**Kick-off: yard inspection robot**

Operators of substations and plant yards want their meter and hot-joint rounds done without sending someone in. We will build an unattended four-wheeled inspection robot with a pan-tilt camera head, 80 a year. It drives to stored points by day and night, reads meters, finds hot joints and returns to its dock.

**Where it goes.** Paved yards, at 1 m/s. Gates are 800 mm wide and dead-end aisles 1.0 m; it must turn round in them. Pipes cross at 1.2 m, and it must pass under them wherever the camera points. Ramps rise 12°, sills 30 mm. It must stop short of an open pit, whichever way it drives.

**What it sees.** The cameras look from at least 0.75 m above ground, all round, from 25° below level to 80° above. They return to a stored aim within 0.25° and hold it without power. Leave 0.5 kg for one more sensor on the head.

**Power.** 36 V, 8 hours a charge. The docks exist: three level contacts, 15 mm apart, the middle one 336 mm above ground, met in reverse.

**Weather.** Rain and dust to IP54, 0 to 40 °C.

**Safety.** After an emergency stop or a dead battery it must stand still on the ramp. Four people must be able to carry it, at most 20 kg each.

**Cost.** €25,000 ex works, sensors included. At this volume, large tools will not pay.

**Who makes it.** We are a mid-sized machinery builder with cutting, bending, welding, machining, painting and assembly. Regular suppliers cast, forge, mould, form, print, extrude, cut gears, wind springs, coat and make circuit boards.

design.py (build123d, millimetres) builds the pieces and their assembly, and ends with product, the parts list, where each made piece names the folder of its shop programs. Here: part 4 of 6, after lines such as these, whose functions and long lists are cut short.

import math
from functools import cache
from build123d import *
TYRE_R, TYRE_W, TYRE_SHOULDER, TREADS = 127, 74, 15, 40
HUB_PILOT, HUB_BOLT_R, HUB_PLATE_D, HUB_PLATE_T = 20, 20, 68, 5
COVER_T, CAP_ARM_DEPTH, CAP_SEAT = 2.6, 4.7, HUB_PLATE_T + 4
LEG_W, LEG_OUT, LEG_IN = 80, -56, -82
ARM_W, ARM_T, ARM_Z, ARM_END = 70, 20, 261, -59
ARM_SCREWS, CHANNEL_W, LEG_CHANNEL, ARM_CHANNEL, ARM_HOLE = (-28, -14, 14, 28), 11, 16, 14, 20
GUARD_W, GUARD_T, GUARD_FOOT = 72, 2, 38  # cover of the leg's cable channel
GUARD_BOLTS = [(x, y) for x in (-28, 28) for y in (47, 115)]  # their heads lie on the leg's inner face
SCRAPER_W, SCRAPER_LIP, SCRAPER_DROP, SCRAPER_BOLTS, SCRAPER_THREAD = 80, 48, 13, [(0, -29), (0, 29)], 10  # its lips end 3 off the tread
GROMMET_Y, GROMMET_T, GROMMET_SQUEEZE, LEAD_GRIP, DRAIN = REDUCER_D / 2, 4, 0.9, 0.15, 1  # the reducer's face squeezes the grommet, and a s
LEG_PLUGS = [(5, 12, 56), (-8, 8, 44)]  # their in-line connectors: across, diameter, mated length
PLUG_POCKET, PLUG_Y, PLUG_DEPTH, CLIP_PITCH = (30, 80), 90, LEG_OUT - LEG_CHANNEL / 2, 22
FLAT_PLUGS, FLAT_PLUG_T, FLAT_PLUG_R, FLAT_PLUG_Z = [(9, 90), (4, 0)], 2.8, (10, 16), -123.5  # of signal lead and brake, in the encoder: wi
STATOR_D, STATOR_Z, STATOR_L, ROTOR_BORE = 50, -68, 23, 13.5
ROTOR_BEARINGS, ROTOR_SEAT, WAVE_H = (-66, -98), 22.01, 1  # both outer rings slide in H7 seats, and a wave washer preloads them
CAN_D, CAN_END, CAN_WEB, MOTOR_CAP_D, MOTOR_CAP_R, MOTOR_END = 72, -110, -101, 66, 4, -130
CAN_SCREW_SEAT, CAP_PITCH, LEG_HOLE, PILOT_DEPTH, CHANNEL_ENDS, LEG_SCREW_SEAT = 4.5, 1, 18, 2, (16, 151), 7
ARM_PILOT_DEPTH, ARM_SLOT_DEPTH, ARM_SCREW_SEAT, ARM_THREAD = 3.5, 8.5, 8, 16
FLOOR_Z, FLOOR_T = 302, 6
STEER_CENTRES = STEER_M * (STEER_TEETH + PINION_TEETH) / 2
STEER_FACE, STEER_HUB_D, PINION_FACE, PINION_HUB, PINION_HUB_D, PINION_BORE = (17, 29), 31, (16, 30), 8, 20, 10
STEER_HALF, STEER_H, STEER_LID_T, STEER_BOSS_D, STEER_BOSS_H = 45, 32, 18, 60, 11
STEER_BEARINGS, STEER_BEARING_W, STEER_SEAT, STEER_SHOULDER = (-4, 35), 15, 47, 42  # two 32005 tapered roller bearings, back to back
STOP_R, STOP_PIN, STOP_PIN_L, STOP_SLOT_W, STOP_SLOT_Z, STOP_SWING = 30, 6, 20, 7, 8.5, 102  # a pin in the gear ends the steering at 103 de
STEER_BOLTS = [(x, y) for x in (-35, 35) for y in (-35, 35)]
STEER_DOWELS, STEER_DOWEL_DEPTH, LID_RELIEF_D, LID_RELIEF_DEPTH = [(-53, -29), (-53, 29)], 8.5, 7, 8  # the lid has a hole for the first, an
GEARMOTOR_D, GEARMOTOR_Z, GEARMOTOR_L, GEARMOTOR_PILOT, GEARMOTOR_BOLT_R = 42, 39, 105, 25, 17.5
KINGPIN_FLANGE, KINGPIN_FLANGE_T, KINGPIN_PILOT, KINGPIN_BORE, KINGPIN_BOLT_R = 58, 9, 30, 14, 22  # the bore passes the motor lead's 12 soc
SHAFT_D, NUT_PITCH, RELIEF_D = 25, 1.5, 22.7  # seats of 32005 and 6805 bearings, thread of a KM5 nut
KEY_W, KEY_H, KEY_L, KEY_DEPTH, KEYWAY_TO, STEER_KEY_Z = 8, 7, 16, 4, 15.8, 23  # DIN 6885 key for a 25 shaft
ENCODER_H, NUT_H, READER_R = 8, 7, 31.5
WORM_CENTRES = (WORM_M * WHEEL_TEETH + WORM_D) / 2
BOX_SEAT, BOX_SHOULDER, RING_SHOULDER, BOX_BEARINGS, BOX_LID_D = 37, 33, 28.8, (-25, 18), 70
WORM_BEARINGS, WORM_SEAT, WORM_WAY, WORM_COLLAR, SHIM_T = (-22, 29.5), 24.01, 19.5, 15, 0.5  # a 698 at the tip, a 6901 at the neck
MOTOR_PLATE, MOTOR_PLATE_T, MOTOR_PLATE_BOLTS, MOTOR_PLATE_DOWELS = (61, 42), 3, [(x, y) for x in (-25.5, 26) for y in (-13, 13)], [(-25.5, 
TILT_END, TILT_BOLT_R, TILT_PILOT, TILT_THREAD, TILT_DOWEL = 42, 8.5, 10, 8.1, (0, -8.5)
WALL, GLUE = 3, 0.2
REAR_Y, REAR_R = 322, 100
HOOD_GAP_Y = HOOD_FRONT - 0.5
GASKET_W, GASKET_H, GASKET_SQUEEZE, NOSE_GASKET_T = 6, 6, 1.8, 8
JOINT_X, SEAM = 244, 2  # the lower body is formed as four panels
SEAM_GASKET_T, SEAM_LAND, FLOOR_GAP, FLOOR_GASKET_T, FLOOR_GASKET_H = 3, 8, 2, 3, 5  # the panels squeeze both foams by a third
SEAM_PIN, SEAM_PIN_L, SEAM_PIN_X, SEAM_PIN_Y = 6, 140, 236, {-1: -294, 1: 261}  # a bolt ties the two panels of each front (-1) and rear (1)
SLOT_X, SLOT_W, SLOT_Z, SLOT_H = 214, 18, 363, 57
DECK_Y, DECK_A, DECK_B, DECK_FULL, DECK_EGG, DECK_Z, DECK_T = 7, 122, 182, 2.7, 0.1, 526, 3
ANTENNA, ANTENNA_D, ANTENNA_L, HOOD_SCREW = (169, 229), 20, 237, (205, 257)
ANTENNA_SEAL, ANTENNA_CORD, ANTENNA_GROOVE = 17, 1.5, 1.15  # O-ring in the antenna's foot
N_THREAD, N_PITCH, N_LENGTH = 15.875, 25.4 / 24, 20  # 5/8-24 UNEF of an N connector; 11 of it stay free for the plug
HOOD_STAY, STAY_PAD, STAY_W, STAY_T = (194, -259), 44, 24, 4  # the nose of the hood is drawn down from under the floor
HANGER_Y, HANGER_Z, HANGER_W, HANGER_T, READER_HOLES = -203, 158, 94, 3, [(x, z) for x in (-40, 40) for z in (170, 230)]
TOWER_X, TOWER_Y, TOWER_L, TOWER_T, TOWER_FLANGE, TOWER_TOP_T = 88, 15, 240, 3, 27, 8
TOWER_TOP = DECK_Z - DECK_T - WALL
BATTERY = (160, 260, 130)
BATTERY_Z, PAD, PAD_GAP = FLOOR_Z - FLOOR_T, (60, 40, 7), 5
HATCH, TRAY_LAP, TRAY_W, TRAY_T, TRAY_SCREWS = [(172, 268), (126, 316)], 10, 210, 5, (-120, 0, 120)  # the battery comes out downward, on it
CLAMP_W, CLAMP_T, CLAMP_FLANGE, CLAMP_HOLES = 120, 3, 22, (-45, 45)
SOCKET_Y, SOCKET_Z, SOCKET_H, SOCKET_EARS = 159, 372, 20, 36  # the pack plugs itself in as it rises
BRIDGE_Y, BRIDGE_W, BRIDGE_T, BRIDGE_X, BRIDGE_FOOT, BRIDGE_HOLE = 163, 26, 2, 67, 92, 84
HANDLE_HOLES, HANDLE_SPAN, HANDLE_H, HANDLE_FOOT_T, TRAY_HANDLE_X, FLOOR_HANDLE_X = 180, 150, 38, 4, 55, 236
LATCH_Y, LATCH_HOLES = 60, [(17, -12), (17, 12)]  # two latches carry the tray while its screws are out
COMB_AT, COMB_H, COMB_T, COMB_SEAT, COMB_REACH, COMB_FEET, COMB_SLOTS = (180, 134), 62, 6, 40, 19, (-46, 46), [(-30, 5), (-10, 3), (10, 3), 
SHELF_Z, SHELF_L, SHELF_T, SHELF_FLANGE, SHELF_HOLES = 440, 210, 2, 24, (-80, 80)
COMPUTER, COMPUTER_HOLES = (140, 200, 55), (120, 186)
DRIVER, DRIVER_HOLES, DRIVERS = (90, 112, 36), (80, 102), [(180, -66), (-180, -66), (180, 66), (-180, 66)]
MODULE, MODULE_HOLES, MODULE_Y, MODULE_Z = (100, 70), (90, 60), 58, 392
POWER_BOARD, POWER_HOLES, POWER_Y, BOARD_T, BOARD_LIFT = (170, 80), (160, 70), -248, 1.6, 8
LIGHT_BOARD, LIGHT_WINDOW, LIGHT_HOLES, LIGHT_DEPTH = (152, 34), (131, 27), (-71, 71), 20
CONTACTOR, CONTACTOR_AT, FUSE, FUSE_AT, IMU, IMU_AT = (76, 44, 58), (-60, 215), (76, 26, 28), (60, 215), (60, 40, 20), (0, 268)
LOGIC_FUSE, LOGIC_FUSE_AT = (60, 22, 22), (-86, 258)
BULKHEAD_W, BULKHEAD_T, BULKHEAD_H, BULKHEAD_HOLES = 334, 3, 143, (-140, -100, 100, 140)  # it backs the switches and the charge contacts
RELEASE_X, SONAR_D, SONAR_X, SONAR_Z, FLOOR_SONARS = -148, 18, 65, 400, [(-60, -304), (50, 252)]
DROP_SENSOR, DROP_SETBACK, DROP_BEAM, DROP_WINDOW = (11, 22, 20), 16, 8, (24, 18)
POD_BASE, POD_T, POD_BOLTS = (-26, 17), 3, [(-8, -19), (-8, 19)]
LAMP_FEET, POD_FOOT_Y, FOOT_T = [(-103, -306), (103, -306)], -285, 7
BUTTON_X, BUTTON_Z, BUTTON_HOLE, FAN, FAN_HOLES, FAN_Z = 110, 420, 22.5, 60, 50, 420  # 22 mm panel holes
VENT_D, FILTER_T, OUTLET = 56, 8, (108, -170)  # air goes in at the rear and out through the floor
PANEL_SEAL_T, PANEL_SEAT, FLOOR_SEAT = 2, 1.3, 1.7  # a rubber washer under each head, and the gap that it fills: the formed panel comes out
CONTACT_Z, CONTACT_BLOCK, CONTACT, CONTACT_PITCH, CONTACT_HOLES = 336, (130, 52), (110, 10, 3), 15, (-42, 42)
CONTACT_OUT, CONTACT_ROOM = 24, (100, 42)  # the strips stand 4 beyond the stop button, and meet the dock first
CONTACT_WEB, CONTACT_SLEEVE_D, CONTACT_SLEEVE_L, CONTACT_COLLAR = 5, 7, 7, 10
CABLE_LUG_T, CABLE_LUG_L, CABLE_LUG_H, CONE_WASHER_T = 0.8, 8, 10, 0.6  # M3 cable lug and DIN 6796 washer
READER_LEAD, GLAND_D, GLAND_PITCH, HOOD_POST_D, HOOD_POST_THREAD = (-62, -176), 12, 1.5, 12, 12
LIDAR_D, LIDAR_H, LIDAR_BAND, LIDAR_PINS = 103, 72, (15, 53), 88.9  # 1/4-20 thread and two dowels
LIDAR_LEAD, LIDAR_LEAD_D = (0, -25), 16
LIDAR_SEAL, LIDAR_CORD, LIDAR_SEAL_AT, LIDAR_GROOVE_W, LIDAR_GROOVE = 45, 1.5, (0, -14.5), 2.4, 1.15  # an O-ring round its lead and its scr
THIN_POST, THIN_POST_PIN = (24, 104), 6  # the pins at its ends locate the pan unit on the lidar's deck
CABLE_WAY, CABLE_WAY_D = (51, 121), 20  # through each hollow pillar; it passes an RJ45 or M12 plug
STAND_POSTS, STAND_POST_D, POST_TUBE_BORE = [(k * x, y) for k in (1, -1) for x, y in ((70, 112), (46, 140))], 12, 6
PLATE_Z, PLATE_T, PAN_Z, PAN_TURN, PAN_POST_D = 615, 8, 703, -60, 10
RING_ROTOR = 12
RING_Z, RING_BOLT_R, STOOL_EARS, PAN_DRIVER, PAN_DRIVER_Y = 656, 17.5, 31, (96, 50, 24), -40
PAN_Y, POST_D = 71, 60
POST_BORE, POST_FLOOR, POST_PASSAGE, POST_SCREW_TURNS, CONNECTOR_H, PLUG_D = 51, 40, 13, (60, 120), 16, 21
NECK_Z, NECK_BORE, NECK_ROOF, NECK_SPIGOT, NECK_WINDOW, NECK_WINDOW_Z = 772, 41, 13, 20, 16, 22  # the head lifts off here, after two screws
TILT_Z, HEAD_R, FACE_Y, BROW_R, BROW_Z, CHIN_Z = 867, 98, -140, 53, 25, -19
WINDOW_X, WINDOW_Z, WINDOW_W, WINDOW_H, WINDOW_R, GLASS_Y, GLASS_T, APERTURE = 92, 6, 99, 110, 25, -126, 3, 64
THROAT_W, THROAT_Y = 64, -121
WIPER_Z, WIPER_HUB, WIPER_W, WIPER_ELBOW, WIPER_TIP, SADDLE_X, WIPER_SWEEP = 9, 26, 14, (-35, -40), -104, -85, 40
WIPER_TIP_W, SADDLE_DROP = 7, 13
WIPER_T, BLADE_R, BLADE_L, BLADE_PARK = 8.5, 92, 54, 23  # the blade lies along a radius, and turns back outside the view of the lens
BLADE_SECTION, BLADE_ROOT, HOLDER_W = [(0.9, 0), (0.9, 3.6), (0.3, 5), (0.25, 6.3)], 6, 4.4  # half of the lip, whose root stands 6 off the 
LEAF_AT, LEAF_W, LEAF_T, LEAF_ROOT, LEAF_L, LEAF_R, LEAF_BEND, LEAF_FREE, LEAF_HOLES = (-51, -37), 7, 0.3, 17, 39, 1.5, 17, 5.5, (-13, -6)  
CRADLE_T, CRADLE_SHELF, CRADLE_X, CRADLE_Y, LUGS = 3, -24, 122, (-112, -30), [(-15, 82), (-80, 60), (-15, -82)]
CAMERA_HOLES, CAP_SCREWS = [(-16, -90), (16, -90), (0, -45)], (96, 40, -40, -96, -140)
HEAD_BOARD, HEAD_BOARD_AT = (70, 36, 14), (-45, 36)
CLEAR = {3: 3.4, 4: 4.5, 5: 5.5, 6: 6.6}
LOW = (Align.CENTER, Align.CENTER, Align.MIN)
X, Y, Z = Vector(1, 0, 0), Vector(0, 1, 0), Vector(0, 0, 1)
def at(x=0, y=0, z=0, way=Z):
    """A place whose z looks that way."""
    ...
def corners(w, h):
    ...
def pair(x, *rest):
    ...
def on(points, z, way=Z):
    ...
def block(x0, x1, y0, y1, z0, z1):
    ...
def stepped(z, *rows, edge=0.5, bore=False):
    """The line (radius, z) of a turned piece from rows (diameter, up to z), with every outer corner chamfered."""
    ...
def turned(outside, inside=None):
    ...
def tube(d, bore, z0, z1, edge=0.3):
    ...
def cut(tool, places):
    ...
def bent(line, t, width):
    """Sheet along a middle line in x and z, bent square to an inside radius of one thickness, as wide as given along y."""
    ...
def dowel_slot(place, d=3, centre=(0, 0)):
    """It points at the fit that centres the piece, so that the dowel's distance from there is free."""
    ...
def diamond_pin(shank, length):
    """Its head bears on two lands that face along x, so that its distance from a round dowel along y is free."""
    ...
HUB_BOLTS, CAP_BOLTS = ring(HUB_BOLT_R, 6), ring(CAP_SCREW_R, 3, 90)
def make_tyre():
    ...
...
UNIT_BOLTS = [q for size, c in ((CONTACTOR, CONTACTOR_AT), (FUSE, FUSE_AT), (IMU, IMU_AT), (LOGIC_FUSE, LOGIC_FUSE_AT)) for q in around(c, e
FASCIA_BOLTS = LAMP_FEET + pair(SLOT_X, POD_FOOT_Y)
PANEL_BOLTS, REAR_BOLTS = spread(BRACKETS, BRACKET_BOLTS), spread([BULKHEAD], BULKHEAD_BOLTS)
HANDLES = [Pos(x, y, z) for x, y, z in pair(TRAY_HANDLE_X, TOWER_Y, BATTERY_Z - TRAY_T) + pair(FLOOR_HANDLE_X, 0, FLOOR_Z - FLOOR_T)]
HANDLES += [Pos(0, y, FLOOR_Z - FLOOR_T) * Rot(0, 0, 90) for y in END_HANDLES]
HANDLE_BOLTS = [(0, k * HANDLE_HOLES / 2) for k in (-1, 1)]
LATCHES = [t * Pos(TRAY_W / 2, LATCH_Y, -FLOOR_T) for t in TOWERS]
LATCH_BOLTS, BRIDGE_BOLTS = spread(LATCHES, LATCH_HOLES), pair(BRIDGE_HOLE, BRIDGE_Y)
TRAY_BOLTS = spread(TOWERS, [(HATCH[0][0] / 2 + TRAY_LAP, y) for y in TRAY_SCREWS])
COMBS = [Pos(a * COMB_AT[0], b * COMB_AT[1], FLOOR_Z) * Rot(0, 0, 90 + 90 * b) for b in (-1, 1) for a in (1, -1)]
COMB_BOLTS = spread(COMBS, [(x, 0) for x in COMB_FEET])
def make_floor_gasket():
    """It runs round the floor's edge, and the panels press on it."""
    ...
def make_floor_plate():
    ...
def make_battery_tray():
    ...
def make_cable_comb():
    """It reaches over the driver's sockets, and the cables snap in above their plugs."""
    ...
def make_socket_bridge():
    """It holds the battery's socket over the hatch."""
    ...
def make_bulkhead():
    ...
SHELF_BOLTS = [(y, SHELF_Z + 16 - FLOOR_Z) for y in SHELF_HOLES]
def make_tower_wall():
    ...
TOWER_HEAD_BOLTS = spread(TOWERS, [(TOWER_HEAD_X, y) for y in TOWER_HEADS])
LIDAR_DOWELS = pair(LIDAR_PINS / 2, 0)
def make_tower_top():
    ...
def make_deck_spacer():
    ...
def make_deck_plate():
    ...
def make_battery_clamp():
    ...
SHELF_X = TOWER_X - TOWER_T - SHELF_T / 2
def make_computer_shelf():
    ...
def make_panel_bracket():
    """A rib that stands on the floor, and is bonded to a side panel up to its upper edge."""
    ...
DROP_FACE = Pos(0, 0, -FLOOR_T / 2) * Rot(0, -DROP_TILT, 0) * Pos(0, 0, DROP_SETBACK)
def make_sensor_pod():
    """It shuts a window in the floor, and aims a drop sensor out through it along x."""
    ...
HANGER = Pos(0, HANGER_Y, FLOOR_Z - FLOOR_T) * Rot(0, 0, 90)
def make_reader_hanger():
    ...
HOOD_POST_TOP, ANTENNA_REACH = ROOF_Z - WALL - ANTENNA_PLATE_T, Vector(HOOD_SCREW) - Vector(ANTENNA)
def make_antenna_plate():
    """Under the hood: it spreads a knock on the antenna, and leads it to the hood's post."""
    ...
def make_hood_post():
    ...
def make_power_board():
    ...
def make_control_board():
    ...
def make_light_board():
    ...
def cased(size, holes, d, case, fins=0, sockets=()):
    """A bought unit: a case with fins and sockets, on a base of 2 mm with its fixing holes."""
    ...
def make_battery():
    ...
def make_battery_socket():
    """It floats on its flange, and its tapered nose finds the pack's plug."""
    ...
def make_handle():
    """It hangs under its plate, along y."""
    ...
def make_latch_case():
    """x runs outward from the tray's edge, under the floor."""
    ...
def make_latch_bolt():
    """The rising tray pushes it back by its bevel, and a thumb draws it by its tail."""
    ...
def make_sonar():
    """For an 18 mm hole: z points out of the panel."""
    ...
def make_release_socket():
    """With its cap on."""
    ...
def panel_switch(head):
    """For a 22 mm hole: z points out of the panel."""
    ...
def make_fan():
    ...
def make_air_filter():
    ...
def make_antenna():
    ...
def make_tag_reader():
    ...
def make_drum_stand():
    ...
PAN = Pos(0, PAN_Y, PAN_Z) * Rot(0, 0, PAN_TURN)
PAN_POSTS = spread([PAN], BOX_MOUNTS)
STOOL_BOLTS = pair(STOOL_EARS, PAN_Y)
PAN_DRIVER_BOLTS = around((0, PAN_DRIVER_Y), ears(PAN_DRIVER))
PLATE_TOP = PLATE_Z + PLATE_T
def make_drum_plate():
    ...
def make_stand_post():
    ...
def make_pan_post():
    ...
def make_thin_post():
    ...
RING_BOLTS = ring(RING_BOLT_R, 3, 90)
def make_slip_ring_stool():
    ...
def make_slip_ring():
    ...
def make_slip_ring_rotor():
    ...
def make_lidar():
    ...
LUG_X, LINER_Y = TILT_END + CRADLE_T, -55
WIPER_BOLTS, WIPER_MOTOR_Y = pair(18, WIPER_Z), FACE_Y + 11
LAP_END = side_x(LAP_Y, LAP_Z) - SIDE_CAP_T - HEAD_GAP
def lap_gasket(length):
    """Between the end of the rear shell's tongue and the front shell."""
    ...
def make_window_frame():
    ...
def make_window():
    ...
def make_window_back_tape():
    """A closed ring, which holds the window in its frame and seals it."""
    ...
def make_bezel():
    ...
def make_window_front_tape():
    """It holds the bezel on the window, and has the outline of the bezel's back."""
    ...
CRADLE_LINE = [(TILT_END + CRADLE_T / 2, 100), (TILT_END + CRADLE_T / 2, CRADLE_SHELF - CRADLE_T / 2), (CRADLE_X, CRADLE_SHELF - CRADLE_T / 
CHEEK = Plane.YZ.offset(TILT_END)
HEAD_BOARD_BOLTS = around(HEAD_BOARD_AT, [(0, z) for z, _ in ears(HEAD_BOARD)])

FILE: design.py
def cradle():
    """A cheek on the end of the tilt shaft, with a shelf for one camera bent out of it."""
    with BuildPart() as shelf:
        add(Pos(0, sum(CRADLE_Y) / 2, 0) * bent(CRADLE_LINE, CRADLE_T, CRADLE_Y[1] - CRADLE_Y[0]))
        split(bisect_by=Plane.XY, keep=Keep.BOTTOM)
    with BuildPart() as p:
        with BuildSketch(CHEEK) as s:
            Polygon((CRADLE_Y[0], 0), (CRADLE_Y[0], 40), (-90, 68), (-24, 90), (-6, 90), (22, 10), (22, -10), (-6, -90), (CRADLE_Y[1] + 4, -90), (CRADLE_Y[1] + 4, -10), (CRADLE_Y[1], -10), (CRADLE_Y[1], 0), align=None)
            fillet([v for v in s.vertices() if abs(v.Y) > 30 or v.X > 0], 6)
        extrude(amount=CRADLE_T)
        add(shelf.part)
        for d, points in ((TILT_PILOT, [(0, 0)]), (CLEAR[4], TILT_BOLTS), (5.4, LUGS), (3, HEAD_BOARD_BOLTS), (20, [(-95, 24)])):
            with Locations(*(at(LUG_X, y, z, X) for y, z in points)):
                Hole(d / 2, CRADLE_T)
        extrude(CHEEK * dowel_slot(TILT_DOWEL), CRADLE_T, dir=X, mode=Mode.SUBTRACT)
        with Locations(*((WINDOW_X + x, y, CRADLE_SHELF) for x, y in CAMERA_HOLES)):
            Hole(CLEAR[3] / 2, CRADLE_T)
    return p.part


def make_left_cradle():
    return cradle()


def make_right_cradle():
    return mirror(cradle(), Plane.YZ)


def camera(front, lens):
    """It stands on its shelf, with the lens on the window's middle."""
    with BuildPart() as p:
        add(block(-25, 25, front, -32, CRADLE_SHELF, WINDOW_Z + 30))
        chamfer(p.edges().filter_by(Axis.Y).group_by(Axis.Z)[-1], 4)
        add(block(-22, 22, -100, -40, CRADLE_SHELF, CRADLE_SHELF + 8))
        with Locations(at(0, front, WINDOW_Z, -Y)):
            Cylinder(lens / 2, front - GLASS_Y - 8, align=LOW)
        with Locations(at(0, GLASS_Y + 8, WINDOW_Z, -Y)):
            Hole(lens / 2 - 4, 2)
        add(block(-8, 8, -32, -27, 10, 20))  # socket
        with Locations(*on(CAMERA_HOLES, CRADLE_SHELF, -Z)):
            Hole(1.5, 6)
    return p.part


def make_wiper_motor():
    with BuildPart() as p:
        with BuildSketch():
            SlotOverall(46, 14)
            Circle(12.5)
            with Locations(*pair(WIPER_BOLTS[0][0], 0)):
                Circle(CLEAR[3] / 2, mode=Mode.SUBTRACT)
        extrude(amount=2)
        Cylinder(12.5, 31, align=LOW)
        Hole(3.05, 12)
    return p.part


def make_wiper_shaft():
    return tube(6, 0, -24, 11.95) - block(-4, 4, 2.5, 4, -25, -10)


LEAF = Plane((LEAF_AT[0], FACE_Y - 7, LEAF_AT[1]), x_dir=-X, z_dir=Y).location
LEAF_TIP = Pos(0, 0, LEAF_R + LEAF_T) * Rot(0, -LEAF_BEND, 0) * Pos(0, 0, -LEAF_R - LEAF_T)
BLADE_WAY = (-X).rotate(Axis.Y, -BLADE_PARK)
BLADE = Plane(BLADE_WAY * (BLADE_R - BLADE_L / 2) + Y * (GLASS_Y - BLADE_ROOT), x_dir=Y.cross(BLADE_WAY), z_dir=BLADE_WAY).location
BLADE_OUTLINE = BLADE_SECTION + [(-u, v) for u, v in BLADE_SECTION[::-1]]


def make_wiper_spring():
    """A leaf under the arm, which holds the blade by its middle and lets it settle on the glass."""
    with BuildPart() as p:
        add([block(-LEAF_ROOT, 0, -LEAF_W / 2, LEAF_W / 2, 0, LEAF_T), LEAF_TIP * block(0, LEAF_L, -LEAF_W / 2, LEAF_W / 2, 0, LEAF_T)])
        with BuildSketch(Plane.YZ):
            Rectangle(LEAF_W, LEAF_T, align=(Align.CENTER, Align.MIN))
        revolve(axis=Axis((0, 0, LEAF_R + LEAF_T), -Y), revolution_arc=LEAF_BEND)
        with Locations(*((x, 0) for x in LEAF_HOLES)):
            Hole(1.6)
    return p.part


def make_blade_holder():
    with BuildPart() as p:
        add([BLADE * block(-HOLDER_W / 2, HOLDER_W / 2, -3, 3, 0, BLADE_L), LEAF * LEAF_TIP * block(LEAF_L - 7, LEAF_L + 1.5, -LEAF_W / 2 - 1.5, LEAF_W / 2 + 1.5, -1.6, 3.2)])
        add([BLADE * block(-1, 1, 0, 4, -1, BLADE_L + 1), LEAF * LEAF_TIP * block(0, LEAF_L + 0.1, -LEAF_W / 2 - 0.1, LEAF_W / 2 + 0.1, -0.1, LEAF_T + 0.1)], mode=Mode.SUBTRACT)
    return p.part


def make_wiper_arm():
    """About its pivot, as seen from the front."""
    saddle, tip = (SADDLE_X, WIPER_ELBOW[1]), (WIPER_TIP + WIPER_TIP_W / 2, WIPER_ELBOW[1])
    with BuildPart() as p:
        with BuildSketch(facing(FACE_Y - 7)):
            for a, b, width in (((0, 0), WIPER_ELBOW, WIPER_W), (WIPER_ELBOW, saddle, WIPER_W), (saddle, tip, WIPER_TIP_W)):
                SlotCenterPoint(((a[0] + b[0]) / 2, (a[1] + b[1]) / 2), b, width)
        extrude(amount=WIPER_T)
        with Locations(at(0, FACE_Y - 1, 0, -Y)):
            add(tube(WIPER_HUB, 0, 0, 16, edge=2.5))
        add(block(SADDLE_X - 8, SADDLE_X + 8, FACE_Y - 17, FACE_Y - 3, tip[1] - SADDLE_DROP, tip[1] + 8))  # saddle
        with Locations(*(LEAF * at(x, 0, 0) for x in LEAF_HOLES)):
            Hole(1.15, 7)
        cut(d_bore(6.4, 2.7, 0, 13), [Plane((0, FACE_Y - 1, 0), x_dir=-Z, z_dir=-Y).location])
        with Locations(at(0, FACE_Y - 8, -WIPER_HUB / 2, -Z)):
            CounterBoreHole(1.65, 2, 4.5, 11)  # M3 insert for the set screw
    return p.part


def make_battery_pad():
    with BuildPart() as p:
        with BuildSketch():
            RectangleRounded(*PAD[:2], 3)
        extrude(amount=PAD[2])
    return p.part


def make_wiper_blade():
    with BuildPart() as p:
        with BuildSketch():
            Polygon(*BLADE_OUTLINE, align=None)
        extrude(amount=BLADE_L, dir=Z)
    return p.part


# ======== Standard parts
def screw(standard, d, length):
    r = d / 2
    shank = [(r - 0.12 * d, -length), (r, 0.12 * d - length)]
    head = {"ISO4762": [(r, 0), ({3: 2.75, 4: 3.5, 5: 4.25, 6: 5}.get(d, 4.75), 0), ({3: 2.75, 4: 3.5, 5: 4.25, 6: 5}.get(d, 4.75), 0.9 * d), (0.78 * d, d)],
            "ISO7380": [(r, 0), (0.95 * d, 0), (0.95 * d, 0.08 * d), (0.86 * d, 0.22 * d), (0.39 * d, 0.55 * d)],
            "ISO10642": [(r, -0.62 * d), (1.12 * d, 0)],
            "ISO4026": [(r, 0)],
            "TAPPING": [(r, 0), (0.95 * d, 0), (0.95 * d, 0.48 * d), (0.62 * d, 0.83 * d)]}[standard]
    with BuildPart() as p:
        add(turned(shank + head))
        with BuildSketch(Plane.XY.offset(head[-1][1])):
            RegularPolygon(0.3 * d if standard != "ISO4762" else 0.4 * d, 6, major_radius=standard == "ISO4026")
        extrude(amount=-0.4 * d, mode=Mode.SUBTRACT)
    return p.part


def nut(d, flats, h):
    with BuildPart() as p:
        with BuildSketch():
            RegularPolygon(flats / 2, 6, major_radius=False)
            Circle(d / 2, mode=Mode.SUBTRACT)
        extrude(amount=h)
    return p.part


def hex_bolt(d, flats, h, length):
    with BuildPart() as p:
        add([nut(d, flats, h), turned([(0.4 * d, -length), (d / 2, 0.1 * d - length), (d / 2, h)])])
    return p.part


def make_cable_lug():
    """Its barrel stands square to its ring."""
    with BuildPart() as p:
        with BuildSketch():
            SlotCenterPoint((CABLE_LUG_L / 2, 0), (0, 0), 7)
            Circle(1.6, mode=Mode.SUBTRACT)
        extrude(amount=CABLE_LUG_T)
        with Locations((CABLE_LUG_L, 0)):
            Cylinder(2.5, CABLE_LUG_H, align=LOW)
    return p.part


def bearing(bore, outside, width):
    """Inner and outer ring."""
    part = bore + 0.318 * (outside - bore)
    return tube(part, bore, 0, width, edge=0), turned(stepped(0, (outside, width), edge=0.3), [(part / 2 + 0.05, 0), (part / 2 + 0.05, width)])


def make_gland():
    with BuildPart() as p:
        add(turned([(6, -8), (6, 5.5), (8.35, 5.5), (8.35, 17), (6, 22)], [(2, -8), (2, 22)]))
        add(nut(12, 15, 3.5))
    return p.part


def make_key():
    with BuildPart() as p:
        with BuildSketch(Plane.YZ.offset(SHAFT_D / 2 - KEY_DEPTH)):
            SlotOverall(KEY_L - 0.2, KEY_W, rotation=90)
        extrude(amount=KEY_H)
    return p.part


# ======== Places
AXLES = [s * Plane((0, 0, TYRE_R - FLOOR_Z), x_dir=Y, z_dir=X).location for s in STATIONS]
ARMS = [s * Pos(0, 0, ARM_Z - FLOOR_Z) for s in STATIONS]
GEARMOTORS = [s * Pos(-STEER_CENTRES, 0, GEARMOTOR_Z) for s in STATIONS]
PINIONS = [s * Pos(-STEER_CENTRES, 0, 0) for s in STATIONS]
HEAD = Pos(0, PAN_Y, TILT_Z)
TILT = HEAD * Plane((0, 0, 0), x_dir=Y, z_dir=X).location
BOXES = [PAN, TILT]
WORMS = [b * Plane((0, WORM_CENTRES, 0), x_dir=Y, z_dir=X).location for b in BOXES]
MOTOR_PLATES = [b * MOTOR_FACE for b in BOXES]
STEPPERS = [f * Pos(0, 0, MOTOR_PLATE_T) for f in MOTOR_PLATES]
ENCODERS = [s * Pos(0, 0, LID_TOP) for s in STATIONS] + [b * Pos(0, 0, BOX_BEARINGS[0]) * Rot(180, 0, 0) for b in BOXES]
NECK = Pos(0, PAN_Y, NECK_Z)
SHELF = Pos(0, TOWER_Y, SHELF_Z)
MODULES = [t * Plane((TOWER_X, y, MODULE_Z - FLOOR_Z), x_dir=Y, z_dir=X).location for t in TOWERS for y in (-MODULE_Y, MODULE_Y)]
POWER = Pos(0, POWER_Y, FLOOR_Z)
PADS = [t * Plane((BATTERY[0] / 2, y, MODULE_Z - FLOOR_Z), x_dir=Y, z_dir=X).location for t in TOWERS for y in (-MODULE_Y, MODULE_Y)]
PADS += [Pos(0, TOWER_Y + k * (BATTERY[1] - PAD[1] - 10) / 2, BATTERY_Z + BATTERY[2]) for k in (-1, 1)]
ANTENNA_PLATES = [Plane((k * ANTENNA[0], ANTENNA[1], HOOD_POST_TOP), x_dir=(k * ANTENNA_REACH.X, ANTENNA_REACH.Y, 0)).location for k in (1, -1)]
CONTACTS = Plane((0, BAND_Y - WALL - GLUE, CONTACT_Z), x_dir=X, z_dir=Y).location
SLEEVE_ENDS = [CONTACTS * Pos(*q, CONTACT_OUT - CONTACT_SLEEVE_L) * Rot(180, 0, 0) for q in CONTACT_BOLTS]
CABLE_LUGS = SLEEVE_ENDS[::2]
CONTACT_WASHERS = [f * Pos(0, 0, 0 if i % 2 else CABLE_LUG_T) for i, f in enumerate(SLEEVE_ENDS)]
FAN_AT = Plane((0, REAR_Y - WALL, FAN_Z), x_dir=X, z_dir=-Y).location
FILTERS = [Plane((0, REAR_Y, FAN_Z), x_dir=X, z_dir=Y).location, Plane((*OUTLET, FLOOR_Z - FLOOR_T), x_dir=X, z_dir=-Z).location]
WIPER = HEAD * Plane((0, WIPER_MOTOR_Y, WIPER_Z), x_dir=X, z_dir=Y).location
WIPER_ARM = HEAD * Pos(0, 0, WIPER_Z)
WINDOWS = [HEAD * Pos(x, 0, 0) for x in (WINDOW_X, -WINDOW_X)]
HEAD_BOARDS = [HEAD * Plane((k * LUG_X, *HEAD_BOARD_AT), x_dir=Z, z_dir=X * k).location for k in (1, -1)]
SEAMS = [Plane.YZ.offset(x).location for x in (JOINT_X, -JOINT_X - SEAM_GASKET_T)]
SONAR_PLACES = [at(x, REAR_Y, z, Y) for x, z in SONARS] + on(FLOOR_SONARS, FLOOR_Z - FLOOR_T - FLOOR_SEAT + PANEL_SEAT, -Z)  # two look back, two look down
HERE = Pos(0, 0, 0)

if __name__ == "__main__":
    cap = cache(lambda d, length: screw("ISO4762", d, length))
    button = cache(lambda d, length: screw("ISO7380", d, length))
    sunk = cache(lambda d, length: screw("ISO10642", d, length))
    grub = cache(lambda d, length: screw("ISO4026", d, length))
    tapping = cache(lambda length: screw("TAPPING", 2.9, length))
    b32005, b6805, b6900, b6901, b698 = bearing(SHAFT_D, STEER_SEAT, STEER_BEARING_W), bearing(25, 37, 7), bearing(10, 22, 6), bearing(12, 24, 6), bearing(8, 19, 6)
    o_ring = lambda bore, cord: Solid.make_torus((bore + cord) / 2, cord / 2)
    dowel, small_dowel, stop_pin, insert = tube(4, 0, 0, 16, edge=0.4), tube(3, 0, 0, 8), tube(STOP_PIN, 0, 0, STOP_PIN_L, edge=0.6), tube(4, 3, -4, 0, edge=0)
    clinch = turned([(2.7, -0.9), (2.7, 0), (3.95, 0), (3.95, 2)], [(2, -0.9), (2, 2)])
    stator, rotor = tube(STATOR_D, 30.8, STATOR_Z - STATOR_L, STATOR_Z), tube(30, ROTOR_BORE + 0.04, STATOR_Z - 20, STATOR_Z - 3)
    air_filter, clip, pod, contact_sleeve, cable_lug = make_air_filter(), make_plug_clip(), make_sensor_pod(), make_contact_sleeve(), make_cable_lug()
    motor_pair, signal_pair = (inline_connector(d, length) for _, d, length in LEG_PLUGS)
    encoder_plug, brake_plug = (flat_plug(*size) for size in FLAT_PLUGS)
    kingpin_shim, cone_washer = tube(STEER_HUB_D, SHAFT_D + 0.1, 0, SHIM_T, edge=0), tube(7, 3.2, 0, CONE_WASHER_T, edge=0)
    seam_pin, drop_sensor = hex_bolt(SEAM_PIN, 10, 4, SEAM_PIN_L), Box(*DROP_SENSOR, align=LOW)
    module = cased((*MODULE, 28), corners(*MODULE_HOLES), 3, (80, 66), 7, [(x, k * 32, 11) for x in (-20, 0, 20) for k in (1, -1)])
    router = cased((*MODULE, 26), corners(*MODULE_HOLES), 3, (80, 66), 0, [(x, 32, 11) for x in (-30, -10, 10, 30)])
    driver = cased(DRIVER, corners(*DRIVER_HOLES), 4, (86, 86), 8, [(x, y, 6.5) for x in (-30, -10, 10, 30) for y in (-49, 49)])  # its plugs go in from above
    computer = cased(COMPUTER, corners(*COMPUTER_HOLES), 4, (136, 170), 13, [(x, y, 20) for x in (-40, -20, 0, 20, 40) for y in (-84, 84)])
    head_module = cased(HEAD_BOARD, ears(HEAD_BOARD), 3, (46, 34), 0, [(x, y, 8) for x in (-14, 0, 14) for y in (-16, 16)])
    tyre, rim, hub_plate, wheel_cover, hub_cap = make_tyre(), make_rim(), make_hub_plate(), make_wheel_cover(), make_hub_cap()
    leg, arm, rotor_shaft, can, motor_cap = make_leg(), make_leg_arm(), make_rotor_shaft(), make_motor_can(), make_motor_cap()
    reducer, output, sun, brake, disc, wheel_encoder = make_reducer_housing(), make_reducer_output(), make_reducer_sun(), make_brake(), make_brake_disc(), make_wheel_encoder()
    kingpin, housing, lid, gear, pinion = make_kingpin(), make_steering_housing(), make_steering_lid(), make_steering_gear(), make_steering_pinion()
    gearmotor, gearmotor_shaft, key, encoder_ring, reader, lock_nut = make_gearmotor(), make_gearmotor_shaft(), make_key(), make_encoder_ring(), make_encoder_reader(), make_lock_nut()
    box, box_lid, worm, worm_wheel, stepper, stepper_shaft = make_worm_housing(), make_worm_lid(), make_worm(), make_worm_wheel(), make_stepper(), make_stepper_shaft()
    wall, clamp, bracket, hood_post, pad, strip = make_tower_wall(), make_battery_clamp(), make_panel_bracket(), make_hood_post(), make_battery_pad(), make_contact_strip()
    stand_post, pan_post, thin_post, antenna, frame, window, bezel = make_stand_post(), make_pan_post(), make_thin_post(), make_antenna(), make_window_frame(), make_window(), make_bezel()
    back_tape, front_tape = make_window_back_tape(), make_window_front_tape()
    seal, magnet, spacer, ranger = tube(STEER_SEAT, 32, 0, 7), tube(6, 0, 0, 2.5, edge=0), tube(6, 3.2, 0, BOARD_LIFT, edge=0), block(-RANGER[0] / 2, RANGER[0] / 2, 0, RANGER[1], -RANGER[2] / 2, RANGER[2] / 2)
    guard, scraper, grommet, comb, antenna_plate = make_cable_guard(), make_scraper(), make_lead_grommet(), make_cable_comb(), make_antenna_plate()
    wave_washer, worm_sleeve, motor_plate, handle, latch_case, latch_bolt, sonar = make_wave_washer(), make_worm_sleeve(), make_motor_plate(), make_handle(), make_latch_case(), make_latch_bolt(), make_sonar()
    bush, chin_gasket = turned([(KINGPIN_BORE / 2, -7), (KINGPIN_BORE / 2, 0), (9, 0), (9, 2)], [(5.5, -7), (5.5, 0.5), (7, 2)]), lap_gasket(LAP_END - THROAT_W / 2)
    front_gasket, rear_gasket, antenna_seal = make_front_gasket(), make_rear_gasket(), o_ring(ANTENNA_SEAL, ANTENNA_CORD)
    mast_bush = turned(stepped(-14, (CABLE_WAY_D + 0.4, 0), (CABLE_WAY_D + 3, 1.5)), stepped(-14, (CABLE_WAY_D - 3, 1.5), bore=True))
    m3_nut, n_nut, m18_nut, m22_nut, lidar_pin = nut(3, 5.5, 2.4), nut(N_THREAD, 19, 3), nut(SONAR_D, 24, 4), nut(22, 28, 5), tube(4, 0, 0, 8, edge=0.4)

    assembly = Compound(children=[
        Pos(0, 0, FLOOR_Z - FLOOR_T) * make_floor_plate(),  # Floor plate-1
        # wheels
        *[f * tyre for f in AXLES],  # Tyre
        *[f * rim for f in AXLES],  # Rim
        *[f * hub_plate for f in AXLES],  # Hub plate
        *[f * q * cap(5, 16) for f in AXLES for q in on(HUB_BOLTS, HUB_PLATE_T)],  # Wheel screw
        *[f * hub_cap for f in AXLES],  # Hub cap
        *[f * wheel_cover for f in AXLES],  # Wheel cover
        *[f * q * cap(3, 8) for f in AXLES for q in on(CAP_BOLTS, CAP_SEAT)],  # Hub cap screw
        # wheel drives
        *[f * leg for f in AXLES],  # Leg
        *[f * reducer for f in AXLES],  # Reducer housing
        *[f * output for f in AXLES],  # Reducer output
        *[f * sun for f in AXLES],  # Reducer sun
        *[f * stator for f in AXLES],  # Wheel stator
        *[f * rotor for f in AXLES],  # Wheel rotor
        *[f * rotor_shaft for f in AXLES],  # Rotor shaft
        *[f * at(z=z) * b6900[0] for f in AXLES for z in ROTOR_BEARINGS],  # Rotor bearing inner
        *[f * at(z=z) * b6900[1] for f in AXLES for z in ROTOR_BEARINGS],  # Rotor bearing outer
        *[f * at(z=ROTOR_BEARINGS[1] - WAVE_H) * wave_washer for f in AXLES],  # Wave washer
        *[f * can for f in AXLES],  # Motor can
        *[f * q * cap(4, 50) for f in AXLES for q in on(CAN_BOLTS, CAN_WEB + CAN_SCREW_SEAT, -Z)],  # Can screw
        *[f * brake for f in AXLES],  # Brake
        *[f * disc for f in AXLES],  # Brake disc
        *[f * at(z=ROTOR_SHAFT[0][1], way=-Z) * magnet for f in AXLES],  # Encoder magnet
        *[f * wheel_encoder for f in AXLES],  # Wheel encoder
        *[f * q * cap(3, 25) for f in AXLES for q in on(BRAKE_BOLTS, -120, -Z)],  # Brake screw
        *[f * encoder_plug for f in AXLES],  # Encoder plug
        *[f * brake_plug for f in AXLES],  # Brake plug
        *[f * motor_cap for f in AXLES],  # Motor cap
        *[f * q * cap(6, 30) for f in AXLES for q in on([(x, LEG_TOP - ARM_T / 2) for x in ARM_SCREWS], LEG_IN + LEG_SCREW_SEAT, -Z)],  # Leg screw
        *[f * facing(GROMMET_Y).location * grommet for f in AXLES],  # Lead grommet
        *[f * Pos(0, PLUG_Y + (GROMMET_T + k * CLIP_PITCH) / 2, PLUG_DEPTH) * Plane.XZ.location * clip for f in AXLES for k in (-1, 1)],  # Plug clip
        *[f * at(LEG_PLUGS[0][0], PLUG_Y, PLUG_DEPTH, Y) * motor_pair[0] for f in AXLES],  # Motor plug
        *[f * at(LEG_PLUGS[0][0], PLUG_Y, PLUG_DEPTH, Y) * motor_pair[1] for f in AXLES],  # Motor socket
        *[f * at(LEG_PLUGS[1][0], PLUG_Y, PLUG_DEPTH, Y) * signal_pair[0] for f in AXLES],  # Signal plug
        *[f * at(LEG_PLUGS[1][0], PLUG_Y, PLUG_DEPTH, Y) * signal_pair[1] for f in AXLES],  # Signal socket
        *[f * at(z=LEG_OUT) * guard for f in AXLES],  # Cable guard
        *[f * q * clinch for f in AXLES for q in on(GUARD_BOLTS, LEG_OUT + GUARD_T)],  # Guard nut
        *[f * q * button(4, 30) for f in AXLES for q in on(GUARD_BOLTS, LEG_IN, -Z)],  # Guard screw
        # steering
        *[f * arm for f in ARMS],  # Leg arm
        *[f * q * cap(6, 20) for f in ARMS for q in on(KINGPIN_BOLTS, ARM_SCREW_SEAT, -Z)],  # Kingpin screw
        *[f * at(KINGPIN_BOLT_R, 0, ARM_T - 8) * dowel for f in ARMS],  # Kingpin dowel
        *[f * Pos(SCRAPER_X, 0, 0) * Rot(0, 0, 90) * scraper for f in ARMS],  # Scraper
        *[f * q * button(4, 10) for f in ARMS for q in on(SCRAPER_BOLTS, -GUARD_T, -Z)],  # Scraper screw
        *[f * kingpin for f in STATIONS],  # Kingpin
        *[f * housing for f in STATIONS],  # Steering housing
        *[f * at(z=-STEER_BOSS_H) * seal for f in STATIONS],  # Kingpin seal
        *[f * at(z=z) * b32005[0] for f in STATIONS for z in STEER_BEARINGS],  # Kingpin bearing inner
        *[f * at(z=z) * b32005[1] for f in STATIONS for z in STEER_BEARINGS],  # Kingpin bearing outer
        *[f * gear for f in STATIONS],  # Steering gear
        *[f * at(z=STEER_HUB_TOP) * kingpin_shim for f in STATIONS],  # Kingpin shim
        *[f * at(STOP_R, 0, STEER_FACE[1] - STOP_PIN_L) * stop_pin for f in STATIONS],  # Steering stop pin
        *[f * at(z=KINGPIN_OUT[-1][1]) * bush for f in STATIONS],  # Cable bush
        *[f * q * dowel for f in STATIONS for q in on(STEER_DOWELS, STEER_H - 7)],  # Lid dowel
        *[f * lid for f in STATIONS],  # Steering lid
        *[f * q * cap(5, 30) for f in STATIONS for q in on(STEER_BOLTS, LID_TOP)],  # Steering lid screw
        *[f * q * cap(5, 16) for f in STATIONS for q in on(STEER_BOLTS, -FLOOR_T, -Z)],  # Steering foot screw
        *[f * gearmotor for f in GEARMOTORS],  # Steering motor
        *[f * gearmotor_shaft for f in GEARMOTORS],  # Steering motor shaft
        *[f * q * sunk(3, 12) for f in STATIONS for q in on(GEARMOTOR_BOLTS, STEER_H, -Z)],  # Steering motor screw
        *[f * pinion for f in PINIONS],  # Steering pinion
        *[f * PINION_SCREW * grub(4, 5) for f in PINIONS],  # Pinion set screw
        *[f * q * cap(3, 8) for f in STATIONS for q in on(READER_BOLTS, LID_TOP + 2)],  # Reader screw
        # on all six slow axes
        *[f * key for f in [s * at(z=STEER_KEY_Z) for s in STATIONS] + BOXES],  # Key
        *[f * encoder_ring for f in ENCODERS],  # Encoder ring
        *[f * reader for f in ENCODERS],  # Encoder reader
        *[f * at(z=ENCODER_H) * lock_nut for f in ENCODERS],  # Lock nut
        # worm boxes of pan and tilt
        *[f * box for f in BOXES],  # Worm housing
        *[f * box_lid for f in BOXES],  # Worm lid
        *[f * q * cap(3, 10) for f in BOXES for q in on(LID_BOLTS[1:3], BOX_BEARINGS[0], -Z)],  # Worm lid screw
        *[f * q * cap(3, 12) for f in BOXES for q in on(READER_BOLTS, BOX_BEARINGS[0] - 2, -Z)],  # Worm reader screw
        *[f * at(z=z) * b6805[0] for f in BOXES for z in BOX_BEARINGS],  # Output bearing inner
        *[f * at(z=z) * b6805[1] for f in BOXES for z in BOX_BEARINGS],  # Output bearing outer
        *[f * worm_wheel for f in BOXES],  # Worm wheel
        *[f * worm for f in WORMS],  # Worm
        *[f * at(z=WORM_BEARINGS[0]) * b698[0] for f in WORMS],  # Worm tip bearing inner
        *[f * at(z=WORM_BEARINGS[0]) * b698[1] for f in WORMS],  # Worm tip bearing outer
        *[f * at(z=WORM_BEARINGS[1]) * b6901[0] for f in WORMS],  # Worm neck bearing inner

        *[f * at(z=WORM_BEARINGS[1]) * b6901[1] for f in WORMS],  # Worm neck bearing outer
        *[f * at(z=WORM_END) * worm_sleeve for f in WORMS],  # Worm sleeve
        *[f * at(z=WORM_BEARINGS[0] + 6) * tube(11, 8, 0, SHIM_T, edge=0) for f in WORMS],  # Tip shim
        *[f * at(z=WORM_END) * tube(24, 17, 0, SHIM_T, edge=0) for f in WORMS],  # Neck shim
        *[f * motor_plate for f in MOTOR_PLATES],  # Motor plate
        *[f * q * small_dowel for f in MOTOR_PLATES for q in on(MOTOR_PLATE_DOWELS, MOTOR_PLATE_T - 8)],  # Motor plate dowel
        *[f * q * cap(3, 8) for f in MOTOR_PLATES for q in on(MOTOR_PLATE_BOLTS, MOTOR_PLATE_T)],  # Motor plate screw
        *[f * stepper for f in STEPPERS],  # Stepper
        *[f * stepper_shaft for f in STEPPERS],  # Stepper shaft
        *[f * q * sunk(3, 6) for f in MOTOR_PLATES for q in on(NEMA_BOLTS, 0, -Z)],  # Stepper screw
        # frame and electrics
        *[f * wall for f in TOWERS],  # Tower wall
        *[q * cap(5, 8) for q in on(TOWER_FOOT_BOLTS, FLOOR_Z + TOWER_T)],  # Tower foot screw
        Pos(0, 0, TOWER_TOP - TOWER_TOP_T) * make_tower_top(),  # Tower top-1
        *[q * cap(5, 10) for q in on(TOWER_HEAD_BOLTS, TOWER_TOP - TOWER_TOP_T - TOWER_T, -Z)],  # Tower top screw
        Pos(0, 0, BATTERY_Z - TRAY_T) * make_battery_tray(),  # Battery tray-1
        *[q * button(5, 10) for q in on(TRAY_BOLTS, BATTERY_Z - TRAY_T, -Z)],  # Tray screw
        Pos(0, TOWER_Y, BATTERY_Z) * make_battery(),  # Battery-1
        *[f * pad for f in PADS],  # Battery pad
        Pos(0, BRIDGE_Y, FLOOR_Z) * make_socket_bridge(),  # Socket bridge-1
        Pos(0, SOCKET_Y, SOCKET_Z) * make_battery_socket(),  # Battery socket-1
        *[q * cap(4, 8) for q in on(pair(SOCKET_EARS, SOCKET_Y), SOCKET_Z + SOCKET_H + BRIDGE_T) + on(BRIDGE_BOLTS, FLOOR_Z + BRIDGE_T)],  # Bridge screw
        *[f * handle for f in HANDLES],  # Handle
        *[f * q * button(5, 8) for f in HANDLES[:2] for q in on(HANDLE_BOLTS, -HANDLE_FOOT_T, -Z)],  # Tray handle screw
        *[f * q * button(5, 10) for f in HANDLES[2:] for q in on(HANDLE_BOLTS, -HANDLE_FOOT_T, -Z)],  # Floor handle screw
        *[f * latch_case for f in LATCHES],  # Latch case
        *[f * latch_bolt for f in LATCHES],  # Latch bolt
        *[f * q * button(4, 8) for f in LATCHES for q in on(LATCH_HOLES, -3, -Z)],  # Latch screw
        *[f * comb for f in COMBS],  # Cable comb
        *[q * cap(4, 45) for q in on(COMB_BOLTS, FLOOR_Z + COMB_SEAT)],  # Comb screw
        *[f * clamp for f in CLAMPS],  # Battery clamp
        *[f * q * cap(5, 8) for f in CLAMPS for q in on(CLAMP_BOLTS, CLAMP_T)],  # Clamp screw
        SHELF * make_computer_shelf(),  # Computer shelf-1
        *[SHELF * q * clinch for q in on(corners(*COMPUTER_HOLES), 0, -Z)],  # Shelf nut
        *[f * at(SHELF_X - SHELF_T / 2, y, z, -X) * clinch for f in TOWERS for y, z in SHELF_BOLTS],  # Flange nut
        *[f * at(TOWER_X, y, z, X) * cap(4, 8) for f in TOWERS for y, z in SHELF_BOLTS],  # Shelf screw
        SHELF * at(z=SHELF_T) * computer,  # Computer-1
        *[SHELF * q * cap(4, 8) for q in on(corners(*COMPUTER_HOLES), SHELF_T + 2)],  # Computer screw
        *[q * driver for q in on(DRIVERS, FLOOR_Z)],  # Servo driver
        *[q * cap(4, 8) for q in on(DRIVER_BOLTS + UNIT_BOLTS, FLOOR_Z + 2)],  # Unit screw
        at(*CONTACTOR_AT, FLOOR_Z) * cased(CONTACTOR, ears(CONTACTOR), 4, (48, 42), 0, [(-12, 0, 58), (12, 0, 58)]),  # Contactor-1
        at(*FUSE_AT, FLOOR_Z) * cased(FUSE, ears(FUSE), 4, (50, 24), 0, [(-12, 0, 28), (12, 0, 28)]),  # Main fuse-1
        at(*LOGIC_FUSE_AT, FLOOR_Z) * cased(LOGIC_FUSE, ears(LOGIC_FUSE), 4, (36, 20), 0, [(-10, 0, 22), (10, 0, 22)]),  # Logic fuse-1
        at(*IMU_AT, FLOOR_Z) * cased(IMU, ears(IMU), 4, (36, 38)),  # Inertial unit-1
        MODULES[0] * module,  # Converter 24 V-1
        MODULES[1] * module,  # Converter 12 V-1
        MODULES[2] * router,  # Router-1
        *[f * q * cap(3, 6) for f in MODULES[:3] for q in on(corners(*MODULE_HOLES), 2)],  # Module screw
        MODULES[3] * at(z=BOARD_LIFT) * make_control_board(),  # Control board-1
        POWER * at(z=BOARD_LIFT) * make_power_board(),  # Power board-1
        *[f * q * spacer for f, holes in ((POWER, POWER_HOLES), (MODULES[3], MODULE_HOLES)) for q in on(corners(*holes), 0)],  # Board spacer
        *[f * q * cap(3, 14) for f, holes in ((POWER, POWER_HOLES), (MODULES[3], MODULE_HOLES)) for q in on(corners(*holes), BOARD_LIFT + BOARD_T)],  # Board screw
        at(*READER_LEAD, FLOOR_Z - FLOOR_T, -Z) * make_gland(),  # Gland-1
        HANGER * make_reader_hanger(),  # Reader hanger-1
        *[q * button(4, 8) for q in on(HANGER_BOLTS, FLOOR_Z - FLOOR_T - HANGER_T, -Z)],  # Hanger screw
        Pos(0, HANGER_Y + HANGER_T, 0) * make_tag_reader(),  # Tag reader-1
        *[at(x, HANGER_Y, z, -Y) * button(3, 8) for x, z in READER_HOLES],  # Tag reader screw
        # shells
        HERE * make_left_panel(),  # Left panel-1
        HERE * make_right_panel(),  # Right panel-1
        HERE * make_rear_panel(),  # Rear panel-1
        *[f * front_gasket for f in SEAMS],  # Front gasket
        *[f * rear_gasket for f in SEAMS],  # Rear gasket
        Pos(0, 0, FLOOR_Z - FLOOR_T / 2) * make_floor_gasket(),  # Floor gasket-1
        HERE * make_left_front_flange(),  # Left front flange-1
        HERE * make_right_front_flange(),  # Right front flange-1
        HERE * make_left_rear_flange(),  # Left rear flange-1
        HERE * make_right_rear_flange(),  # Right rear flange-1
        HERE * make_left_front_cleat(),  # Left front cleat-1
        HERE * make_right_front_cleat(),  # Right front cleat-1
        HERE * make_left_rear_cleat(),  # Left rear cleat-1
        HERE * make_right_rear_cleat(),  # Right rear cleat-1
        *[q * seam_pin for q in on(SEAM_PINS, FLOOR_Z - FLOOR_T, -Z)],  # Seam bolt
        *[f * bracket for f in BRACKETS],  # Panel bracket
        *[q * tube(5, 4, -6, 0, edge=0) for q in on(PANEL_BOLTS, FLOOR_Z + FOOT_T)],  # Bracket insert
        BULKHEAD * make_bulkhead(),  # Bulkhead-1
        *[q * clinch for q in on(REAR_BOLTS, FLOOR_Z + BULKHEAD_T)],  # Bracket nut
        *[q * button(4, 12) for q in on(PANEL_BOLTS, FLOOR_Z - FLOOR_T, -Z)],  # Bracket screw
        *[q * button(4, 12) for q in on(REAR_BOLTS, FLOOR_Z - FLOOR_T, -Z)],  # Bulkhead screw
        CONTACTS * make_contact_block(),  # Contact block-1
        *[CONTACTS * at(0, k * CONTACT_PITCH, CONTACT_OUT) * strip for k in (-1, 0, 1)],  # Contact strip
        *[CONTACTS * q * contact_sleeve for q in on(CONTACT_BOLTS, CONTACT_OUT)],  # Contact sleeve
        *[CONTACTS * q * sunk(3, 16) for q in on(CONTACT_BOLTS, CONTACT_OUT + CONTACT[2])],  # Contact screw
        *[f * cable_lug for f in CABLE_LUGS],  # Cable lug
        *[f * cone_washer for f in CONTACT_WASHERS],  # Contact washer
        *[f * at(z=CONE_WASHER_T) * m3_nut for f in CONTACT_WASHERS],  # Contact nut
        FAN_AT * make_fan(),  # Fan-1
        *[f * air_filter for f in FILTERS],  # Air filter
        *[FILTERS[0] * q * button(4, 20) for q in on(corners(FAN_HOLES, FAN_HOLES), FILTER_T)],  # Fan screw
        *[FILTERS[1] * q * button(4, 12) for q in on(corners(FAN_HOLES, FAN_HOLES), FILTER_T)],  # Filter screw
        at(BUTTON_X, REAR_Y, BUTTON_Z, Y) * panel_switch(True),  # Stop button-1
        at(-BUTTON_X, REAR_Y, BUTTON_Z, Y) * panel_switch(False),  # Main switch-1
        at(RELEASE_X, REAR_Y, BUTTON_Z, Y) * make_release_socket(),  # Release socket-1
        *[at(x, REAR_Y, z, Y) * tube(28, 22, PANEL_SEAT - PANEL_SEAL_T, PANEL_SEAT, edge=0) for x, z in SWITCHES],  # Switch seal
        *[at(x, REAR_Y - WALL - BULKHEAD_T, z, -Y) * m22_nut for x, z in SWITCHES],  # Switch nut
        *[f * sonar for f in SONAR_PLACES],  # Sonar
        *[f * tube(23, SONAR_D, PANEL_SEAT - PANEL_SEAL_T, PANEL_SEAT, edge=0) for f in SONAR_PLACES],  # Sonar seal
        *[q * m18_nut for q in [at(x, REAR_Y - WALL - BULKHEAD_T, z, -Y) for x, z in SONARS] + on(FLOOR_SONARS, FLOOR_Z)],  # Sonar nut
        *[f * pod for f in PODS],  # Sensor pod
        *[f * DROP_FACE * drop_sensor for f in PODS],  # Drop sensor
        *[f * q * cap(4, 8) for f in PODS for q in on(POD_BOLTS, POD_T)],  # Pod screw
        HERE * make_fascia(),  # Fascia-1
        HERE * make_left_strip(),  # Left strip-1
        HERE * make_right_strip(),  # Right strip-1
        HERE * make_lamp_housing(),  # Lamp housing-1
        PANEL.location * at(z=-LIGHT_DEPTH) * make_light_board(),  # Light board-1
        *[PANEL.location * at(x, 0, -LIGHT_DEPTH, -Z) * tapping(9.5) for x in LIGHT_HOLES],  # Light board screw
        PANEL.location * at(z=-3.3) * make_diffuser(),  # Diffuser-1
        HERE * make_left_insert(),  # Left insert-1
        HERE * make_right_insert(),  # Right insert-1
        *[Pos(x, RANGER_Y, SLOT_Z) * ranger for x in (SLOT_X, -SLOT_X)],  # Range sensor
        *[q * tube(5, 4, -6, 0, edge=0) for q in on(FASCIA_BOLTS, FLOOR_Z + FOOT_T)],  # Fascia insert
        *[q * button(4, 12) for q in on(FASCIA_BOLTS, FLOOR_Z - FLOOR_T, -Z)],  # Fascia screw
        facing(HOOD_GAP_Y + NOSE_GASKET_T).location * make_nose_gasket(),  # Nose gasket-1
        *[q * hood_post for q in on(pair(*HOOD_SCREW), FLOOR_Z)],  # Hood post
        *[q * cap(5, 16) for q in on(pair(*HOOD_SCREW), FLOOR_Z - FLOOR_T, -Z)],  # Hood post screw
        HERE * make_hood(),  # Hood-1
        HERE * make_hood_gasket(),  # Hood gasket-1
        HERE * make_left_stay(),  # Left stay-1
        HERE * make_right_stay(),  # Right stay-1
        *[q * tube(5, 4, -6, 0, edge=0) for q in on(pair(*HOOD_STAY), FLOOR_Z + FOOT_T)],  # Stay insert
        *[q * button(4, 12) for q in on(pair(*HOOD_STAY), FLOOR_Z - FLOOR_T, -Z)],  # Stay screw
        *[q * button(4, 12) for q in on(pair(*HOOD_SCREW), ROOF_Z)],  # Hood screw
        *[q * antenna for q in on(pair(*ANTENNA), ROOF_Z)],  # Antenna
        *[q * antenna_seal for q in on(pair(*ANTENNA), ROOF_Z + ANTENNA_GROOVE - ANTENNA_CORD / 2)],  # Antenna seal
        *[f * antenna_plate for f in ANTENNA_PLATES],  # Antenna plate
        *[q * n_nut for q in on(pair(*ANTENNA), HOOD_POST_TOP, -Z)],  # Antenna nut
        # lidar bay and drum
        Pos(0, 0, TOWER_TOP) * make_deck_spacer(),  # Deck spacer-1
        Pos(0, 0, DECK_Z - DECK_T) * make_deck_plate(),  # Deck plate-1
        Pos(*LIDAR_DOWELS[0], DECK_Z - DECK_T) * lidar_pin,  # Lidar dowel-1
        Pos(*LIDAR_DOWELS[1], DECK_Z - DECK_T) * Rot(0, 0, 90) * diamond_pin(DECK_T, 8),  # Deck diamond pin-1
        at(*LIDAR_SEAL_AT, DECK_Z - LIDAR_GROOVE + LIDAR_CORD / 2) * o_ring(LIDAR_SEAL, LIDAR_CORD),  # Lidar seal-1
        at(*LIDAR_LEAD, DECK_Z - DECK_T) * turned(stepped(-1.5, (LIDAR_LEAD_D + 4, 0), (LIDAR_LEAD_D + 0.4, DECK_T - 0.2)), stepped(-1.5, (4.8, DECK_T - 0.2), bore=True)),  # Lidar bush-1
        Pos(0, 0, DECK_Z) * make_lidar(),  # Lidar-1
        Pos(0, 0, DECK_Z) * tube(LIDAR_D - 1, LIDAR_D - 8, *LIDAR_BAND, edge=0),  # Lidar window-1
        at(z=DECK_Z - DECK_T, way=-Z) * cap(6.35, 9.5),  # Lidar screw-1
        *[q * stand_post for q in on(STAND_POSTS, DECK_Z)],  # Stand post
        HERE * make_drum_stand(),  # Drum stand-1
        *[q * thin_post for q in on(pair(*THIN_POST), DECK_Z)],  # Thin post
        Pos(0, 0, PLATE_Z) * make_drum_plate(),  # Drum plate-1
        *[q * mast_bush for z in (DECK_Z, PLATE_TOP) for q in on(pair(*CABLE_WAY), z)],  # Mast bush
        *[q * cap(5, 110) for q in on(STAND_POSTS, PLATE_TOP)],  # Stand screw
        Pos(0, PAN_Y, PLATE_TOP) * make_slip_ring_stool(),  # Slip ring stool-1
        *[q * cap(4, 10) for q in on(STOOL_BOLTS, PLATE_TOP + 4)],  # Stool screw
        Pos(0, PAN_Y, RING_Z) * make_slip_ring(),  # Slip ring-1
        Pos(0, PAN_Y, RING_Z) * make_slip_ring_rotor(),  # Slip ring rotor-1
        Pos(0, PAN_Y, RING_Z) * tube(POST_PASSAGE + 0.6, 7.8, RING_ROTOR - 6, RING_ROTOR, edge=0),  # Rotor bush-1
        *[q * tapping(9.5) for q in on(around((0, PAN_Y), RING_BOLTS), RING_Z + 2.5)],  # Slip ring screw
        at(0, PAN_DRIVER_Y, PLATE_TOP) * cased(PAN_DRIVER, ears(PAN_DRIVER), 4, (70, 48), 6, [(x, 23, 9) for x in (-28, -14, 0, 14, 28)]),  # Stepper driver-1
        *[q * cap(4, 8) for q in on(PAN_DRIVER_BOLTS, PLATE_TOP + 2)],  # Stepper driver screw
        *[q * pan_post for q in on(PAN_POSTS, PLATE_TOP)],  # Pan post
